We build pallet conveyors for a large car maker, who reopens our prices every year.
We need a compact pneumatic stopper cylinder: its raised pin blocks a pallet, and its lowered pin lets the pallet pass.

1. Size: 50 mm bore and 20 mm stroke, +1.4/0 at 0.5 MPa.
2. It stops 50 kg pallets at 15 m/min. Pallet and bracket give 1 mm together. The flat stop face may be steel.
3. The pin is round, 25 mm across, since our stopping positions are set from it. Raised, it reaches 48 mm above the mounting bracket's underside. Stop faces lie 36 to 46 mm above that underside, and pallets pass at 30 mm.
4. It hangs under a bracket with a 58 mm hole, or stands on a base plate. Both have M6 tapped holes on a 50 mm square. No screw head may stand proud.
5. Room below the bracket is 85 mm deep, 72 mm wide and 80 mm front to back, without fittings. Mass is at most 1.2 kg, so that one fitter can hold it up.
6. Air is 0.5 MPa, at times 1.0, with proof at 1.5. One or two lines are available, with R1/8 fittings, all on one side. Pin speed is set between 50 and 500 mm/s.
7. At 0.5 MPa the pin must come down while the belt presses a pallet on it with 150 N.
8. If the air is dumped, the pin rises and stays up, unless a pallet stands over it or leans on it.
9. It works indoors in dust, from -10 to 70 °C, for 5 million cycles without regreasing. Our fitters change seals at the bench.
10. This is the plain version of a series and sends no signal. A sister version will carry round 4 mm switches; we won't pay for body tooling twice.
11. We take 6,000 a year, at 60 dollars or less each.

---

**The blow**

The air has an easy job here. The pallet sets the structure. Fifty kilograms at 0.25 m/s carry 1.6 J, and if 1 mm of give takes that up like a spring, the peak is mv²/x = 50 × 0.25² / 0.001 = 3,125 N, sideways. A slightly tilted pallet bears harder at the top of its face, so I put the force 43 mm above the bracket's underside, 5 mm below the pin's tip. If the load fades to nothing at the face's bottom edge, the line load at its top edge is twice the mean, 625 N/mm.

The pin can be the piston rod itself, since its 25 mm is given. What remains is where to guide it. A bush wholly below the bracket is simple, but 85 mm of depth must also hold the piston and the stroke. I let the guide rise through the bracket's hole instead. A rod cover with a 56 mm boss stands 28 mm above the tube, and 17 mm of a 40 mm bush sits inside that boss. Lowered by those 17 mm, the same bush would make the 74 mm tube 91 mm long, which is too much.

The bush ends 26 mm below the blow. With 39 mm bearing between its chamfers, the edge pressure is 3,125/(25 × 39) + 3,125 × 46 × 6/(25 × 39²) = 26 MPa, against about 40 for a bronze bush. A 25 mm bush with its top at the same height would see about 55 MPa. At the bush's edge the rod bends at 3,125 × 26.5 mm over a section modulus of 1,521 mm³, or 54 MPa, and just inside it at about 60, which is easy for C45 steel.

Its surface isn't easy. A steel face at 625 N/mm gives a Hertz pressure of about 1,350 MPa and a stress of 0.557 times that, 750 MPa, just under the skin. Soft C45 of this thickness yields at about 305 MPa, so it would dent, and each stroke would drag the dents through the seal. The running length is therefore induction hardened to 54 HRC, 1.5 mm deep before grinding, then ground and chromed. The threaded stud stays soft.

**Up without air**

One air line and a strong spring would be the cheapest drive. The spring must lift the rod and piston, about 4 N, against a seal drag that I estimate at 19 to 38 N. With 51 N at the top, the worst case leaves 9 N. That raises the pin after a dump, but I won't time gaps between pallets on it. So air drives both ways through two ports, and the spring only backs it up.

The spring has 2 mm wire, 28.5 mm outside diameter and 4.5 active coils: 1.95 N/mm, and 90 N with the pin down. The downward air force at 0.5 MPa is 0.5 × 1,473 mm² = 736 N, which leaves 645 N. Against a pallet pressing with 150 N at 46 mm, the bush reactions add up to about 575 N if they spread as at the blow. At a friction of 0.3 that costs 173 N, the pallet's face 45 N and the seals 38 N before air pressure adds to their drag, 256 N in all.

Standing under a plain piston of the same height, the spring would add 13.5 mm to the tube, making it 87.5 mm. I sink it into a pocket round the piston's threaded boss instead. A shallow seat in the tube's floor centres its other end. Lowered, it is stressed to about 850 MPa, so I specify wire for dynamic duty and shot peening.

**One body from one die**

A tube with a separate bottom cap needs another seal and joint. I bore the tube blind from a solid 6063-T6 extrusion. That makes chips, but saves the cap. The die also gives four bolt lobes, a port rib and eight switch grooves without milling. The grooves stay empty here and serve the sister version, so one die pays for both. This is where the price aim decides the layout.

The wall between bore and flat face is only 4 mm, too thin for an Rc1/8 thread. The rib stands 10 mm out from that face and gives the ports their depth. The bolt holes are counterbored 8 mm deep at both ends, so a 6 mm high M6 head is sunk from either side. On a base plate the blow has a lever of 117 mm and pulls each far screw with about 3.2 kN, which an M6 of class 8.8 holds, with a proof load of 11.6 kN.

The floor is 5 mm thick, 3.5 mm under the spring. Taking 3.5 mm throughout, proof pressure gives 0.75 × 1.5 × 25²/3.5² = 57 MPa, against a yield of about 160. The wall behind the switch grooves, 2.5 mm at its thinnest under pressure, sees 1.5 × 25.5/2.5 = 15 MPa.

**Closing the top**

A retaining ring is cheap, but its end play would let the cover rock at each blow. I screw the cover in with M52 × 1 against a shoulder. At 120 N m it clamps with about T/0.2d = 11.5 kN. The blow's moment at the shoulder, 134 N m, takes 2M/r = 10 kN of that on a ring of 27 mm radius, and the piston pushing up takes 1 kN at 0.5 MPa. The belt's 150 N takes another 0.5 kN. That leaves about 0.1 kN on a guessed friction, so the joint isn't shown to stay shut. At 1.0 MPa the push is 2 kN and one edge gapes slightly, though the gasket in the bore still seals. The tightening torque must rise, which a thread that strips at about 75 kN allows, and the clamp force must be measured before release. An M4 set screw on the cover's neck stops it from unscrewing. Two flats take a 50 mm spanner, so seals can be changed at the bench.

The cover and piston are turned from 6061-T6 bar; at 6,000 a year round pieces don't justify forging tools. The cover's nose and the piston's skirt are 46 mm across, so neither shuts the 3.5 mm air passages at the ends of the stroke. At 500 mm/s the air runs through a passage at 0.5 × 1,963/9.6 = 102 m/s, well below the speed of sound.

The piston is 49.3 mm across and has no wear ring. The rod is guided only by the bush, and the piston must float clear. Two moulded urethane bumpers snap onto it and stand 1 mm proud, which takes less length than air cushions. The nominal travel is 20.5 mm, so that a scatter of 0.4 mm stays above 20.

**Seals, hoses and assembly**

Bought nitrile seals serve the piston, rod and cover. The rod seal carries its own scraper lip against dust. Two hoses go to the rib; there is no cable.

The bush is pressed into the cover and sized with a mandrel, then the rod seal and gasket go in. The rod is screwed into the piston with adhesive at 10 N m, by a hexagon key in its stud against a pin spanner. Seal and bumpers follow. The spring stands in the tube, and the piston goes in over it. The free piston seal is 50.6 mm across and clears the 51.1 mm thread core. The cover slides over the rod, is tightened and is locked.

**Check against the brief**

- Bore and stroke: bore met; stroke 20.1 to 20.9 mm before the bumpers squeeze, which I expect to add a few tenths at 0.5 MPa; to be tested.
- Blow: met by calculation for the bush and the rod's bending. The cover's joint isn't shown to stay shut: it has next to nothing spare at 0.5 MPa and gapes at 1.0, until it is clamped harder. The core under the hard case reaches an estimated 290 MPa of its 305 with a tilted steel face. That is too close for an estimate, so the case must go deeper, and this needs a test.
- Heights: met; 48 mm raised, 27.5 mm lowered, and the cover's top at 28 mm.
- Mounting: met from both ends; the holes lie on the 50 mm square, and the 56 mm boss clears the 58 mm hole.
- Room and mass: met; 74 × 64 × 71 mm and about 0.98 kg. A steel tube would add 0.6 kg and miss.
- Pressure: met by calculation; the proof test remains.
- Speed: to be tested.
- Lowering under a pressing pallet: met by calculation; 645 N against 256 N and the seals' added drag under pressure.
- Rising without air: to be tested, above all in the cold; on the estimated drag only 9 N is spare at worst.
- Temperature, dust and 5 million cycles: to be tested. The spring lasts only if it is peened, so I buy each lot with a certificate for it. The rod's tip has a chamfer only 0.5 mm deep, which starts 1.1 mm above the scraper lip when the rod is lowered. Scatter can take 0.4 mm of that, which leaves 0.7 mm for the bumper's squeeze. A chamfer 1 mm deep would start only 0.3 mm above the lip, and grit could get in and wear the rod seal and the bush.
- Bench service: met.
- Shared body tooling: met; the die's 4.2 mm grooves take the 4 mm switches.
- Volume and price: the processes suit 6,000 a year; the price isn't costed. The shared die, blind tube, bought bush and seals, and bar-turned pieces serve it.

The tightest fit is the piston's. I estimate that it leans by 0.24 mm at worst. At 49.5 mm across it would have 0.25 mm of clearance, and bush wear would soon use up the last 0.01 mm and let the piston score the bore. At 49.3 mm it has 0.35 mm. The 0.11 mm to spare is used up when the bush has worn by about 0.07 mm, since the lean grows by half as much again on its way down to the piston. Whether the bush wears less than that in 5 million cycles is for the endurance test to show.

design.py (build123d, millimetres) builds the pieces and their assembly, and ends with product, the parts list, where each made piece names the folder of its shop programs. Its other words: bodies: what moves as one, the first standing still; joins: how the copies of a body hold; joints: a tree, each at 0 in the pose drawn; flexible: thin and springy; stops: copies that meet at the end of a range; springs: their two ends; order: each copy with the way it comes from, and how far; show: about six seconds of the product at work; stands: false if it is held, hung or bolted down; mounted: what a wall, door or bench holds; carries: the load of its use; yearly: how many are made in a year; spec: the ratings, loads, sizes and flows of such a product; drives: what moves each axis; tools: tool points with their payload.

FILE: design.py
"""Pneumatic stopper cylinder: 50 mm bore, 20 mm stroke, round rod, double acting with a spring that raises the rod.
This is the series' plain version, which is sold without a piston magnet and without switches."""

import math

from build123d import *


# Rating
bore_d = 50
stroke = 20
overtravel = 0.5  # the stroke is 20 +1.4/0, and bumpers and shoulders scatter by 0.4
travel = stroke + overtravel
rod_d = 25
usual_mpa = 0.5
most_mpa = 1.0
proof_mpa = 1.5
pallet_kg = 50
pallet_speed = 0.25  # m/s
pallet_give = 1  # of pallet and bracket at the blow
side_load = 1000 * pallet_kg * pallet_speed**2 / pallet_give

# Shared details
edge_break = 0.3
lead_in = 0.5
seal_lead_angle = 30
drill_angle = 118

# Cylinder tube: extruded section
tube_l = 54 + stroke
body_w = 64
face_w = 58
lobe_from = 19
lobe_r = 7
rib_w = 19
rib_h = 7
rib_flare = 7
rib_root_r = 1
die_r = 0.4
rib_y = -(body_w / 2 + rib_h)
switch_pitch = 29
switch_mouth = 3
switch_d = 4.2  # the extrusion is shared with the magnet version, whose 4 mm switches go here; in this one the grooves stay empty
switch_depth = 2.6

# Cylinder tube: mounting holes for ISO 4762 M6 screws, from either end
bolt_pitch = 50
bolt_d = 6.6
cbore_d = 11
cbore_depth = 8

# Cylinder tube: ports, ISO 7-1 Rc1/8; the taper is drawn parallel, at the gauge diameter
port_d = 9.728
port_pitch = 25.4 / 28
port_mouth_d = 10.5
port_thread_l = 10.8  # brings the tap to its gauge plane
port_drill_d = 8.4
port_drill_l = port_thread_l + 1.5
passage_d = 3.5
port_zs = (8, tube_l - 24.5)

# Set screw that locks the cover, ISO 4026 M4x10
lock_d = 4
lock_pitch = 0.7
lock_l = 10
lock_mouth_d = 4.6
lock_z = tube_l - 14.5

# Cylinder tube: inside
floor_t = 5
spring_seat_d = 29.5
spring_seat_depth = 1.5
cover_thread_d = 52  # M52x1 holds over 8 mm; it strips at about 75 kN, 25 times the proof load
cover_pitch = 1
thread_core_d = 51.1  # within 6H; piston seal and gasket, both 50.6 across, pass it untouched
tube_thread_l = 12
tube_relief_d = 52.4
tube_relief_l = 3.5
tube_mouth_d = 52.6
port_relief_d = 51  # keeps the upper passage's edge off the piston seal on its way in
port_relief_w = passage_d + 0.5
port_ramp_l = (port_relief_d - bore_d) / 2 / math.tan(math.radians(seal_lead_angle))
tube_relief_z = tube_l - tube_thread_l - tube_relief_l
bore_top_z = tube_relief_z - (tube_relief_d - bore_d) / 2 / math.tan(math.radians(seal_lead_angle))

# Rod cover: z = 0 is its shoulder on the tube
boss_d = 56
boss_h = 28
flats_w = 50
flats_h = 15
flats_angle = 54
exit_ring_d = 29
exit_ring_depth = 0.5
exit_d = 26
cover_relief_d = 49.6
cover_relief_l = 3 * cover_pitch
neck_d = 48  # the set screw bears here
neck_w = 5
neck_top = lock_z - tube_l + neck_w / 2
pilot_d = bore_d - 0.08
pilot_end = -22.5
nose_d = 46  # passes air from the upper port

# Cover gasket, O-ring 47x1.5
gasket_d = 47
gasket_cord = 1.5
gasket_groove_d = 47.6
gasket_groove_w = 2
gasket_z = -20

# Bush, ISO 3547 25x28x40, drawn as sold. Pressing closes its bore from 25.08 to 25.04, and a mandrel then sizes it to
# 25.04 +0.02/0: 0.06 to 0.10 over the plated rod
bush_d = 28
bush_press = 0.06  # its oversize as sold
bush_wall = 1.49
bush_l = 40
bush_top = 17
bush_entry_d = 28.5

# Rod seal, U-cup 25x33x5 with a scraper lip on its heel
rod_seal_d = 33
rod_seal_h = 5
rod_seal_flare = 0.4  # the outer lip's preload
rod_seal_preload = 0.2  # of sealing lip and scraper on the rod: light, since air presses the lip on
rod_seal_lip = 1
rod_seal_vee = 2.2
rod_seal_waist_d = 25.4  # holds grease between the lips
scraper_h = 1.5
scraper_lip = 0.4
scraper_root_d = 28
scraper_room_d = exit_d + 2 * scraper_h
rod_seal_groove_w = 5.5
rod_seal_top = boss_h - 4  # the scraper closes the exit just under the lowered rod's chamfer

# Piston: z = 0 is its underside
piston_d = bore_d - 0.7  # stays clear of the bore when the rod leans in its bush, until that has worn by about 0.07
piston_h = 21
skirt_d = 46  # passes air from the lower port
skirt_h = 4.5
hub_d = 30
recess_d = 40
bumper_seat = 2.5
undercut = 0.6
undercut_w = 1.3
piston_groove_d = 42
piston_groove_w = 3.2
piston_groove_z = 11.5
spring_boss_d = 20
spring_groove_d = 30  # centres the spring
spring_groove_top = 16
piston_seat_d = 12
piston_seat_l = 3
pin_hole_d = 3  # two, for the pin spanner that holds the piston while the rod is screwed in
pin_hole_depth = 4
pin_hole_pitch = 36

# Piston seal, 50x42x2.8
piston_seal_w = 2.8
piston_seal_h = 4.3  # a light pneumatic squeeze of 0.3, which the spring overcomes
piston_seal_crown_w = 1.8
piston_seal_foot = 1.2
piston_seal_flank = 3.5
grease_pockets = 24
grease_pocket_w = 3.5

# Bumpers: z = 0 is the face that lies on the piston
bumper_proud = 1
bumper_h = bumper_seat + bumper_proud
bumper_lip_h = undercut_w - 0.2
bumper_draft = 2
rod_bumper_d = 40
head_bumper_bore = spring_groove_d + 1
air_slots = 4
air_slot_w = 4

# Piston rod: z = 0 is its shoulder on the piston. Pallets strike it, so its running length is induction hardened and tempered
# before it is ground and chromed; core, pilot and stud stay soft
rod_hrc = 54
rod_case = 1.5  # deep as hardened, before grinding
chrome_t = 0.02
rod_ground_d = rod_d - 0.03 - 2 * chrome_t  # 25 f7 once plated
rod_tip_chamfer = 0.5  # leads into the rod seal, yet stays above the scraper lip when the stroke is long
rod_tip_l = rod_tip_chamfer / math.tan(math.radians(seal_lead_angle))
tip_dish_d = 11
tip_dish_depth = 0.2
stud_d = 10  # M10x1.25
stud_pitch = 1.25
stud_l = 19.5
rod_pilot_d = piston_seat_d - 0.03
rod_pilot_l = 2.5
rod_relief_d = 8.2
rod_relief_l = 2 * stud_pitch
socket_w = 5.05  # in the stud's end, for an ISO 2936 hexagon key of 5
socket_l = 6
socket_drill_d = 5.2
socket_drill_l = socket_l + 1.5  # room for the broach's chips
socket_mouth_d = 6.2

# Return spring: 51 N with the rod up, 90 N with it down, against 4 N of weight and 19 to 38 N of seal drag
spring_d = 28.5
spring_wire = 2
spring_coils = 4.5
spring_free_l = 65

# Label, left blank
label_h = 26
label_z = 25
label_t = 0.1
label_run = 2.5  # onto the flat at each side of the lobe

# Heights with the rod up
piston_z = floor_t + bumper_proud + travel
shoulder_z = piston_z + piston_h
spigot_l = tube_l - shoulder_z - bumper_proud
tip_z = tube_l + boss_h + stroke
rod_l = tip_z - shoulder_z
spring_z = floor_t - spring_seat_depth
spring_l = piston_z + spring_groove_top - spring_z

UP = (Align.CENTER, Align.CENTER, Align.MIN)
DOWN = (Align.CENTER, Align.CENTER, Align.MAX)


def half_section(*corners):
    """A sketch to revolve about Z, from (diameter, z) corners."""
    with BuildSketch(Plane.XZ) as section:
        with BuildLine():
            Polyline(*[(d / 2, z) for d, z in corners], close=True)
        make_face()
    return section.sketch


def groove_section(d0, d1, z0, z1):
    """A rectangular half section between two diameters and two heights."""
    return half_section((d0, z0), (d1, z0), (d1, z1), (d0, z1))


def drill_point(d):
    """Length of a twist drill's point."""
    return d / 2 / math.tan(math.radians(drill_angle / 2))


def on_rib(z):
    """A place on the port rib's face, looking out of it."""
    return Plane(origin=(0, rib_y, z), x_dir=(1, 0, 0), z_dir=(0, -1, 0))


def tube_section():
    """The extrusion: a square with four bolt lobes, the port rib and eight switch grooves."""
    face, outer = face_w / 2, body_w / 2
    flank_end = lobe_from + outer - face
    rib_root = rib_w / 2 + (-rib_y - face) * math.tan(math.radians(rib_flare))
    with BuildSketch() as section:
        Rectangle(face_w, face_w)
        with PolarLocations(0, 4):
            Polygon((face, lobe_from), (outer, flank_end), (outer, outer), (flank_end, outer), (lobe_from, face), align=None)
        Polygon((-rib_root, -face), (-rib_w / 2, rib_y), (rib_w / 2, rib_y), (rib_root, -face), align=None)
        with PolarLocations(face - switch_depth, 4):
            with GridLocations(0, switch_pitch, 1, 2):
                Circle(switch_d / 2, mode=Mode.SUBTRACT)
                Rectangle(switch_depth, switch_mouth, align=(Align.MIN, Align.CENTER), mode=Mode.SUBTRACT)
        corners = [v for v in section.vertices() if math.isclose(abs(v.X), outer) and math.isclose(abs(v.Y), outer)]
        roots = [v for v in section.vertices() if math.isclose(abs(v.X), rib_root) and math.isclose(v.Y, -face)]
        others = [v for v in section.vertices() if v not in corners + roots]
        for vertices, radius in ((corners, lobe_r), (roots, rib_root_r), (others, die_r)):
            fillet([section.vertices().sort_by_distance(v)[0] for v in vertices], radius)
    return section.sketch


def make_cylinder_tube():
    relief_low, relief_high = port_zs[1] - port_relief_w / 2, port_zs[1] + port_relief_w / 2
    with BuildPart() as tube:
        extrude(tube_section(), amount=tube_l)
        # Blind bore with the spring's seat, seal lead-in, thread relief and cover thread
        revolve(half_section(
            (0, spring_z), (spring_seat_d, spring_z), (spring_seat_d, floor_t - lead_in), (spring_seat_d + 2 * lead_in, floor_t),
            (bore_d, floor_t), (bore_d, bore_top_z), (tube_relief_d, tube_relief_z), (tube_relief_d, tube_l - tube_thread_l),
            (cover_thread_d, tube_l - tube_thread_l), (cover_thread_d, tube_l - (tube_mouth_d - cover_thread_d) / 2),
            (tube_mouth_d, tube_l), (0, tube_l)), Axis.Z, mode=Mode.SUBTRACT)
        # Relief at the upper air passage, with a ramp at each side
        revolve(half_section(
            (0, relief_low - port_ramp_l), (bore_d, relief_low - port_ramp_l), (port_relief_d, relief_low),
            (port_relief_d, relief_high), (bore_d, relief_high + port_ramp_l), (0, relief_high + port_ramp_l)), Axis.Z, mode=Mode.SUBTRACT)
        # Mounting holes, counterbored at both ends
        with Locations(Plane.XY.offset(tube_l), Plane.YX):
            with GridLocations(bolt_pitch, bolt_pitch, 2, 2):
                CounterBoreHole(bolt_d / 2, cbore_d / 2, cbore_depth, depth=tube_l)
                CounterSinkHole(cbore_d / 2, cbore_d / 2 + edge_break, depth=cbore_depth, counter_sink_angle=90)
        # Ports, and their passages into the bore
        with Locations(*[on_rib(z) for z in port_zs]):
            CounterSinkHole(port_d / 2, port_mouth_d / 2, depth=port_thread_l, counter_sink_angle=90)
            Hole(port_drill_d / 2, depth=port_drill_l)
            Hole(passage_d / 2, depth=-rib_y)
        # Set screw hole, outside the sealed room
        with Locations(on_rib(lock_z)):
            CounterSinkHole(lock_d / 2, lock_mouth_d / 2, depth=-rib_y, counter_sink_angle=90)
    return tube.part


def make_rod_cover():
    neck_end = neck_top - neck_w
    thread_lead = (cover_thread_d - pilot_d) / 2
    with BuildPart() as cover:
        # Nose, pilot, thread and boss
        revolve(half_section(
            (0, -spigot_l), (nose_d - 2 * lead_in, -spigot_l), (nose_d, lead_in - spigot_l), (nose_d, pilot_end),
            (pilot_d - 2 * lead_in, pilot_end), (pilot_d, pilot_end + lead_in), (pilot_d, neck_top),
            (cover_thread_d, neck_top + thread_lead), (cover_thread_d, 0), (boss_d - 2 * edge_break, 0), (boss_d, edge_break),
            (boss_d, boss_h - lead_in), (boss_d - 2 * lead_in, boss_h), (0, boss_h)), Axis.Z)
        # Thread relief, set screw neck and gasket groove
        revolve(groove_section(cover_relief_d, boss_d, -cover_relief_l, 0), Axis.Z, mode=Mode.SUBTRACT)
        revolve(groove_section(neck_d, boss_d, neck_end, neck_top), Axis.Z, mode=Mode.SUBTRACT)
        revolve(groove_section(gasket_groove_d, boss_d, gasket_z - gasket_groove_w / 2, gasket_z + gasket_groove_w / 2), Axis.Z, mode=Mode.SUBTRACT)
        # Bush seat with its entry and shoulder, the rod's exit and the ring round it
        revolve(half_section(
            (0, -spigot_l), (bush_entry_d + 2 * lead_in, -spigot_l), (bush_entry_d, lead_in - spigot_l),
            (bush_entry_d, bush_top - bush_l - 2 * lead_in), (bush_d, bush_top - bush_l), (bush_d, bush_top), (exit_d, bush_top),
            (exit_d, boss_h - exit_ring_depth), (exit_ring_d - 2 * exit_ring_depth, boss_h - exit_ring_depth),
            (exit_ring_d, boss_h), (0, boss_h)), Axis.Z, mode=Mode.SUBTRACT)
        # Rod seal groove, and the room for the scraper lip
        revolve(groove_section(exit_d, rod_seal_d, rod_seal_top - rod_seal_groove_w, rod_seal_top), Axis.Z, mode=Mode.SUBTRACT)
        revolve(half_section((exit_d, rod_seal_top), (scraper_room_d, rod_seal_top), (exit_d, rod_seal_top + scraper_h)), Axis.Z, mode=Mode.SUBTRACT)
        # Wrench flats
        with BuildSketch(Plane.XY.offset(boss_h)):
            with PolarLocations(flats_w / 2, 2):
                Rectangle(boss_d - flats_w, boss_d, align=(Align.MIN, Align.CENTER))
        extrude(amount=-flats_h, mode=Mode.SUBTRACT)
    return cover.part


def make_piston_rod():
    thread_lead = (stud_d - rod_relief_d) / 2
    with BuildPart() as rod:
        # Threaded stud, pilot, and the running length with its dished tip
        revolve(half_section(
            (0, -stud_l), (rod_relief_d, -stud_l), (stud_d, thread_lead - stud_l), (stud_d, -rod_pilot_l),
            (rod_pilot_d - 2 * edge_break, -rod_pilot_l), (rod_pilot_d, edge_break - rod_pilot_l), (rod_pilot_d, 0),
            (rod_ground_d - 2 * edge_break, 0), (rod_ground_d, edge_break), (rod_ground_d, rod_l - rod_tip_l),
            (rod_ground_d - 2 * rod_tip_chamfer, rod_l), (tip_dish_d, rod_l), (0, rod_l - tip_dish_depth)), Axis.Z)
        # Thread relief
        revolve(groove_section(rod_relief_d, rod_d, -rod_pilot_l - rod_relief_l, -rod_pilot_l), Axis.Z, mode=Mode.SUBTRACT)
        # Hexagon socket, broached in a drilled hole
        revolve(half_section(
            (0, -stud_l), (socket_mouth_d, -stud_l), (socket_drill_d, (socket_mouth_d - socket_drill_d) / 2 - stud_l),
            (socket_drill_d, socket_drill_l - stud_l), (0, socket_drill_l + drill_point(socket_drill_d) - stud_l)), Axis.Z, mode=Mode.SUBTRACT)
        with BuildSketch(Plane.XY.offset(-stud_l)):
            RegularPolygon(socket_w / 2, 6, major_radius=False)
        extrude(amount=socket_l, mode=Mode.SUBTRACT)
    return rod.part


def make_piston():
    crown_z = piston_h - bumper_seat
    with BuildPart() as piston:
        # Skirt, running lands and hub
        revolve(half_section(
            (0, 0), (skirt_d - 2 * lead_in, 0), (skirt_d, lead_in), (skirt_d, skirt_h), (piston_d - 2 * lead_in, skirt_h),
            (piston_d, skirt_h + lead_in), (piston_d, crown_z - lead_in), (piston_d - 2 * lead_in, crown_z), (hub_d, crown_z),
            (hub_d, piston_h - lead_in), (hub_d - 2 * lead_in, piston_h), (0, piston_h)), Axis.Z)
        # Bumper recess, thread and the seat for the rod's pilot
        revolve(half_section(
            (0, 0), (recess_d + 2 * lead_in, 0), (recess_d, lead_in), (recess_d, bumper_seat), (stud_d + 2 * edge_break, bumper_seat),
            (stud_d, bumper_seat + edge_break), (stud_d, piston_h - piston_seat_l), (piston_seat_d, piston_h - piston_seat_l),
            (piston_seat_d, piston_h - lead_in), (piston_seat_d + 2 * lead_in, piston_h), (0, piston_h)), Axis.Z, mode=Mode.SUBTRACT)
        # Spring pocket, round the threaded boss
        revolve(half_section(
            (spring_boss_d, bumper_seat + lead_in), (spring_boss_d - 2 * lead_in, bumper_seat), (spring_groove_d + 2 * lead_in, bumper_seat),
            (spring_groove_d, bumper_seat + lead_in), (spring_groove_d, spring_groove_top), (spring_boss_d, spring_groove_top)), Axis.Z, mode=Mode.SUBTRACT)
        # Seal groove
        revolve(groove_section(piston_groove_d, bore_d, piston_groove_z - piston_groove_w / 2, piston_groove_z + piston_groove_w / 2), Axis.Z, mode=Mode.SUBTRACT)
        # Undercuts for the bumpers' lips
        revolve(groove_section(hub_d - 2 * undercut, bore_d, crown_z, crown_z + undercut_w), Axis.Z, mode=Mode.SUBTRACT)
        revolve(groove_section(recess_d, recess_d + 2 * undercut, bumper_seat - undercut_w, bumper_seat), Axis.Z, mode=Mode.SUBTRACT)
        # Pin spanner holes in the recess
        with Locations(Plane.YX.offset(-bumper_seat)):
            with PolarLocations(pin_hole_pitch / 2, 2, start_angle=90):
                CounterSinkHole(pin_hole_d / 2, pin_hole_d / 2 + edge_break, depth=pin_hole_depth, counter_sink_angle=drill_angle)
    return piston.part


def drafted(height):
    """What a bumper's draft takes off or adds to a diameter over that height."""
    return 2 * height * math.tan(math.radians(bumper_draft))


def air_slot_sketch():
    """Slots across a bumper's face: air reaches the whole piston while the bumper is seated."""
    with BuildSketch(Plane.XY.offset(bumper_h)) as slots:
        with PolarLocations(bore_d / 3, air_slots, start_angle=180 / air_slots):
            Rectangle(bore_d / 3, air_slot_w)
    return slots.sketch


def make_rod_side_bumper():
    lip_d = hub_d - 2 * undercut
    with BuildPart() as bumper:
        revolve(half_section(
            (lip_d, 0), (rod_bumper_d, 0), (rod_bumper_d - drafted(bumper_h), bumper_h),
            (hub_d + drafted(bumper_h - bumper_lip_h), bumper_h), (hub_d, bumper_lip_h), (lip_d, bumper_lip_h)), Axis.Z)
        extrude(air_slot_sketch(), amount=-bumper_proud, mode=Mode.SUBTRACT)
    return bumper.part


def make_head_side_bumper():
    lip_d = recess_d + 2 * undercut
    with BuildPart() as bumper:
        revolve(half_section(
            (head_bumper_bore, 0), (lip_d, 0), (lip_d, bumper_lip_h), (recess_d, bumper_lip_h),
            (recess_d - drafted(bumper_h - bumper_lip_h), bumper_h), (head_bumper_bore + drafted(bumper_h), bumper_h)), Axis.Z)
        extrude(air_slot_sketch(), amount=-bumper_proud, mode=Mode.SUBTRACT)
    return bumper.part


def make_return_spring():
    with BuildPart() as spring:
        Cylinder(spring_d / 2, spring_l, align=UP)
        Cylinder(spring_d / 2 - spring_wire, spring_l, align=UP, mode=Mode.SUBTRACT)
    return spring.part


def make_bush():
    outer_r = (bush_d + bush_press) / 2
    with BuildPart() as bush:
        Cylinder(outer_r, bush_l, align=DOWN)
        Cylinder(outer_r - bush_wall, bush_l, align=DOWN, mode=Mode.SUBTRACT)
        chamfer(bush.edges().filter_by(GeomType.CIRCLE), lead_in)
    return bush.part


def make_rod_seal():
    """Its heel lies on z = 0; the sealing lips point down, toward the pressure, and the scraper up. All are drawn unloaded."""
    inner, outer = rod_d - 2 * rod_seal_preload, rod_seal_d + 2 * rod_seal_flare
    with BuildPart() as seal:
        revolve(half_section(
            (rod_seal_waist_d, 0), (rod_seal_waist_d, -rod_seal_h / 2), (inner, -rod_seal_h), (inner + 2 * rod_seal_lip, -rod_seal_h),
            ((rod_d + rod_seal_d) / 2, rod_seal_vee - rod_seal_h), (outer - 2 * rod_seal_lip, -rod_seal_h),
            (outer, -rod_seal_h), (rod_seal_d, -rod_seal_h / 2), (rod_seal_d, 0),
            (scraper_root_d, 0), (inner + 2 * scraper_lip, scraper_h), (inner, scraper_h)), Axis.Z)
    return seal.part


def make_piston_seal():
    """A narrow ring with a round crown, drawn unloaded, and grease pockets in both flanks."""
    root = piston_groove_d / 2
    with BuildPart() as seal:
        with BuildSketch(Plane.XZ):
            with Locations((root, 0)):
                Rectangle(piston_seal_flank, piston_seal_w, align=(Align.MIN, Align.CENTER))
            with Locations((root + piston_seal_h / 2, 0)):
                SlotOverall(piston_seal_h, piston_seal_crown_w)
        revolve(axis=Axis.Z)
        with BuildSketch(Plane.XY.offset(piston_seal_crown_w / 2), Plane.YX.offset(piston_seal_crown_w / 2)):
            with PolarLocations(root + piston_seal_foot, grease_pockets):
                Rectangle(piston_seal_h, grease_pocket_w, align=(Align.MIN, Align.CENTER))
        extrude(amount=piston_seal_w, mode=Mode.SUBTRACT)
    return seal.part


def make_cover_gasket():
    with BuildPart() as gasket:
        Torus((gasket_d + gasket_cord) / 2, gasket_cord / 2)
    return gasket.part


def make_set_screw():
    point_chamfer, key_w, key_l = 0.5, 2, 2.5  # ISO 4026 M4
    with BuildPart() as screw:
        Cylinder(lock_d / 2, lock_l, align=DOWN)
        chamfer(screw.edges().sort_by(Axis.Z)[0], point_chamfer)
        with BuildSketch():
            RegularPolygon(key_w / 2, 6, major_radius=False)
        extrude(amount=-key_l, mode=Mode.SUBTRACT)
    return screw.part


def make_label():
    """Wraps a corner lobe; its origin is on the lobe's axis."""
    middle = lobe_r + label_t / 2
    with BuildPart() as label:
        with BuildSketch():
            with BuildLine():
                FilletPolyline((label_run, -middle), (-middle, -middle), (-middle, label_run), radius=middle)
            trace(line_width=label_t)
        extrude(amount=label_h)
    return label.part


if __name__ == "__main__":
    label_at = lobe_r - body_w / 2
    assembly = Compound(children=[
        Location((0, 0, 0)) * make_cylinder_tube(),  # Cylinder tube-1
        Location((0, 0, tube_l), (0, 0, flats_angle)) * make_rod_cover(),  # Rod cover-1
        Location((0, 0, tube_l + bush_top)) * make_bush(),  # Bush-1
        Location((0, 0, tube_l + rod_seal_top)) * make_rod_seal(),  # Rod seal-1
        Location((0, 0, tube_l + gasket_z)) * make_cover_gasket(),  # Cover gasket-1
        Location((0, -neck_d / 2 - lock_l, lock_z), (90, 0, 0)) * make_set_screw(),  # Set screw-1
        Location((label_at, label_at, label_z)) * make_label(),  # Label-1
        Location((0, 0, spring_z)) * make_return_spring(),  # Return spring-1
        Location((0, 0, shoulder_z)) * make_piston_rod(),  # Piston rod-1
        Location((0, 0, piston_z)) * make_piston(),  # Piston-1
        Location((0, 0, piston_z + piston_groove_z)) * make_piston_seal(),  # Piston seal-1
        Location((0, 0, shoulder_z - bumper_seat)) * make_rod_side_bumper(),  # Rod-side bumper-1
        Location((0, 0, piston_z + bumper_seat), (180, 0, 0)) * make_head_side_bumper(),  # Head-side bumper-1
    ])


def thread(male, d, pitch, start, end):
    return {"male": male, "d": d, "pitch": pitch, "from": start, "to": end}


piston_area = math.pi / 4 * bore_d**2
ring_area = piston_area - math.pi / 4 * rod_d**2
spring_rate = 81500 * spring_wire**4 / (8 * (spring_d - spring_wire) ** 3 * spring_coils)
usual_pull = usual_mpa * ring_area - spring_rate * (spring_free_l - spring_l + travel)

# Supply: air at 1.0 MPa at most from the conveyor's 5/2 valve. The lower port raises the rod and the upper port lowers it.
# With the air dumped, the spring raises the rod and holds it up. The cylinder has no wiring, and gives no position signal.
product = {
    "name": "Pneumatic stopper cylinder, 50 mm bore, 20 mm stroke",
    "yearly": 6000,
    "pieces": {
        "Cylinder tube": {"folder": "cylinder_tube", "material": "aluminium 6063-T6", "finish": "aluminium", "threads": [
            thread(False, cover_thread_d, cover_pitch, [0, 0, tube_l], [0, 0, tube_l - tube_thread_l]),
            thread(False, lock_d, lock_pitch, [0, rib_y, lock_z], [0, -tube_relief_d / 2, lock_z]),
            *[thread(False, port_d, port_pitch, [0, rib_y, z], [0, rib_y + port_thread_l, z]) for z in port_zs]]},
        "Rod cover": {"folder": "rod_cover", "material": "aluminium 6061-T6", "finish": "aluminium", "threads": [
            thread(True, cover_thread_d, cover_pitch, [0, 0, neck_top], [0, 0, -cover_relief_l])]},
        "Piston rod": {"folder": "piston_rod", "material": "steel C45", "finish": "chrome", "threads": [
            thread(True, stud_d, stud_pitch, [0, 0, -stud_l], [0, 0, -rod_pilot_l - rod_relief_l])]},
        "Piston": {"folder": "piston", "material": "aluminium 6061-T6", "finish": "aluminium", "threads": [
            thread(False, stud_d, stud_pitch, [0, 0, piston_h - piston_seat_l], [0, 0, bumper_seat])]},
        "Rod-side bumper": {"folder": "rod_side_bumper", "material": "TPU", "finish": "#d9c27a plastic"},
        "Head-side bumper": {"folder": "head_side_bumper", "material": "TPU", "finish": "#d9c27a plastic"},
        "Return spring": {"folder": "return_spring", "material": "spring steel", "finish": "zinc steel"},
        "Bush": {"bought": "wrapped bronze plain bush ISO 3547 25 x 28 x 40", "material": "phosphor bronze", "finish": "bronze", "grams": 43},
        "Rod seal": {"bought": "pneumatic U-cup rod seal with scraper lip 25 x 33 x 5/6.5, NBR", "material": "rubber NBR", "finish": "black rubber", "grams": 2},
        "Piston seal": {"bought": "pneumatic piston seal 50 x 42 x 2.8, NBR", "material": "rubber NBR", "finish": "black rubber", "grams": 1.7},
        "Cover gasket": {"bought": "ORING 47x1.5", "material": "rubber NBR", "finish": "black rubber"},
        "Set screw": {"bought": "ISO4026 M4x10", "finish": "blackened steel"},
        "Label": {"bought": "self-adhesive polyester label 26 x 16", "material": "PET", "finish": "white plastic", "grams": 0.06, "flexible": True},
    },
    "bodies": {
        "body": ["Cylinder tube-1", "Rod cover-1", "Bush-1", "Rod seal-1", "Cover gasket-1", "Set screw-1", "Label-1", "Return spring-1"],
        "rod": ["Piston rod-1", "Piston-1", "Piston seal-1", "Rod-side bumper-1", "Head-side bumper-1"],
    },
    "joins": [
        ["Bush-1", "Rod cover-1", "press"],
        ["Piston-1", "Piston rod-1", "glue"],  # anaerobic adhesive locks and seals the thread
        ["Set screw-1", "Cylinder tube-1", "glue"],  # removable thread locker, against the pallets' blows
        ["Rod-side bumper-1", "Piston-1", "snap"],
        ["Head-side bumper-1", "Piston-1", "snap"],
        ["Label-1", "Cylinder tube-1", "glue"],
    ],
    # The round rod has no guide, so it is free to spin
    "joints": [{"name": "stroke", "type": "turn-slide", "on": "body", "moves": "rod", "at": [0, 0, tube_l], "axis": [0, 0, 1], "range": [-travel, 0]}],
    "stops": [
        {"joint": "stroke.slide", "at": 0, "between": ["Rod-side bumper-1", "Rod cover-1"]},
        {"joint": "stroke.slide", "at": -travel, "between": ["Head-side bumper-1", "Cylinder tube-1"]},
    ],
    "springs": [{"copy": "Return spring-1", "from": ["body", [0, 0, spring_z]], "to": ["rod", [0, 0, spring_z + spring_l]]}],
    # The ratings are the push on the full bore; the pull is three quarters of it, less the spring
    "drives": [{"joint": "stroke.slide", "by": ["Cylinder tube-1", "Piston-1"], "rated": int(usual_mpa * piston_area), "peak": int(most_mpa * piston_area), "speed": 500}],
    # The payload is the pallet, which the rod stops sideways and doesn't carry
    "tools": [{"on": "Piston rod-1", "at": [0, 0, tip_z], "payload_kg": pallet_kg}],
    "order": [
        {"put": ["Cylinder tube-1"]},
        {"put": ["Return spring-1"], "from": [0, 0, 1], "travel": tube_l},
        {"group": "piston and rod", "steps": [
            {"put": ["Piston-1"]},
            {"put": ["Piston rod-1"], "from": [0, 0, 1], "travel": 2 * piston_h},
            {"put": ["Piston seal-1"], "from": [0, 0, 1], "travel": rod_l + piston_h},
            {"put": ["Rod-side bumper-1"], "from": [0, 0, 1], "travel": rod_l + piston_h},
            {"put": ["Head-side bumper-1"], "from": [0, 0, -1], "travel": piston_h},
        ]},
        {"put": ["@piston and rod"], "from": [0, 0, 1], "travel": tube_l},
        {"group": "cover", "steps": [
            {"put": ["Rod cover-1"]},
            {"put": ["Bush-1"], "from": [0, 0, -1], "travel": spigot_l + boss_h},
            {"put": ["Rod seal-1"], "from": [0, 0, 1], "travel": boss_h},
            {"put": ["Cover gasket-1"], "from": [0, 0, -1], "travel": spigot_l},
        ]},
        {"put": ["@cover"], "from": [0, 0, 1], "travel": tip_z - shoulder_z + stroke},
        {"put": ["Set screw-1"], "from": [0, -1, 0], "travel": 2 * lock_l},
        {"put": ["Label-1"], "from": [-1, -1, 0], "travel": lobe_r},
    ],
    "show": [
        {"move": {"stroke.slide": -travel, "stroke.turn": 90}, "seconds": 0.8},
        {"move": {"stroke.slide": -travel}, "seconds": 0.8},
        {"move": {"stroke.slide": 0}, "seconds": 0.6},
        {"move": {"stroke.slide": 0}, "seconds": 0.8},
        {"move": {"stroke.slide": -travel, "stroke.turn": 180}, "seconds": 0.8},
        {"move": {"stroke.slide": -travel}, "seconds": 0.8},
        {"move": {"stroke.slide": 0}, "seconds": 0.6},
        {"move": {"stroke.slide": 0}, "seconds": 0.8},
    ],
    "carries": [{"on": ["Piston rod-1"], "newtons": side_load, "way": [1, 0, 0]}],
    "stands": False,
    "mounted": ["Cylinder tube-1"],
    "spec": {
        "size": [body_w, body_w + rib_h, tip_z],
        "grams": 980,
        "mates": [["Cylinder tube-1", "Rc1/8"], ["Cylinder tube-1", f"holes {bolt_pitch}"]],
        "work": [{"drive": "stroke.slide", "by": "fluid", "out": "stroke.slide", "travel": stroke, "newtons": int(usual_pull), "rated": int(usual_mpa * ring_area)}],
        "loads": [
            {"on": "Piston rod-1", "newtons": side_load, "way": [1, 0, 0], "at": [-rod_d / 2, 0, tip_z - stroke / 4]},
            {"in": "Cylinder tube-1", "bar": 10 * proof_mpa},
        ],
        "flows": [
            {"of": "air", "bar": 10 * most_mpa, "in": [0, rib_y + 2, port_zs[0]], "out": [0, nose_d / 2, floor_t + stroke / 2], "bore": 3},
            {"of": "air", "bar": 10 * most_mpa, "in": [0, rib_y + 2, port_zs[1]], "out": [0, nose_d / 2, shoulder_z - 1], "bore": 3},
        ],
    },
}
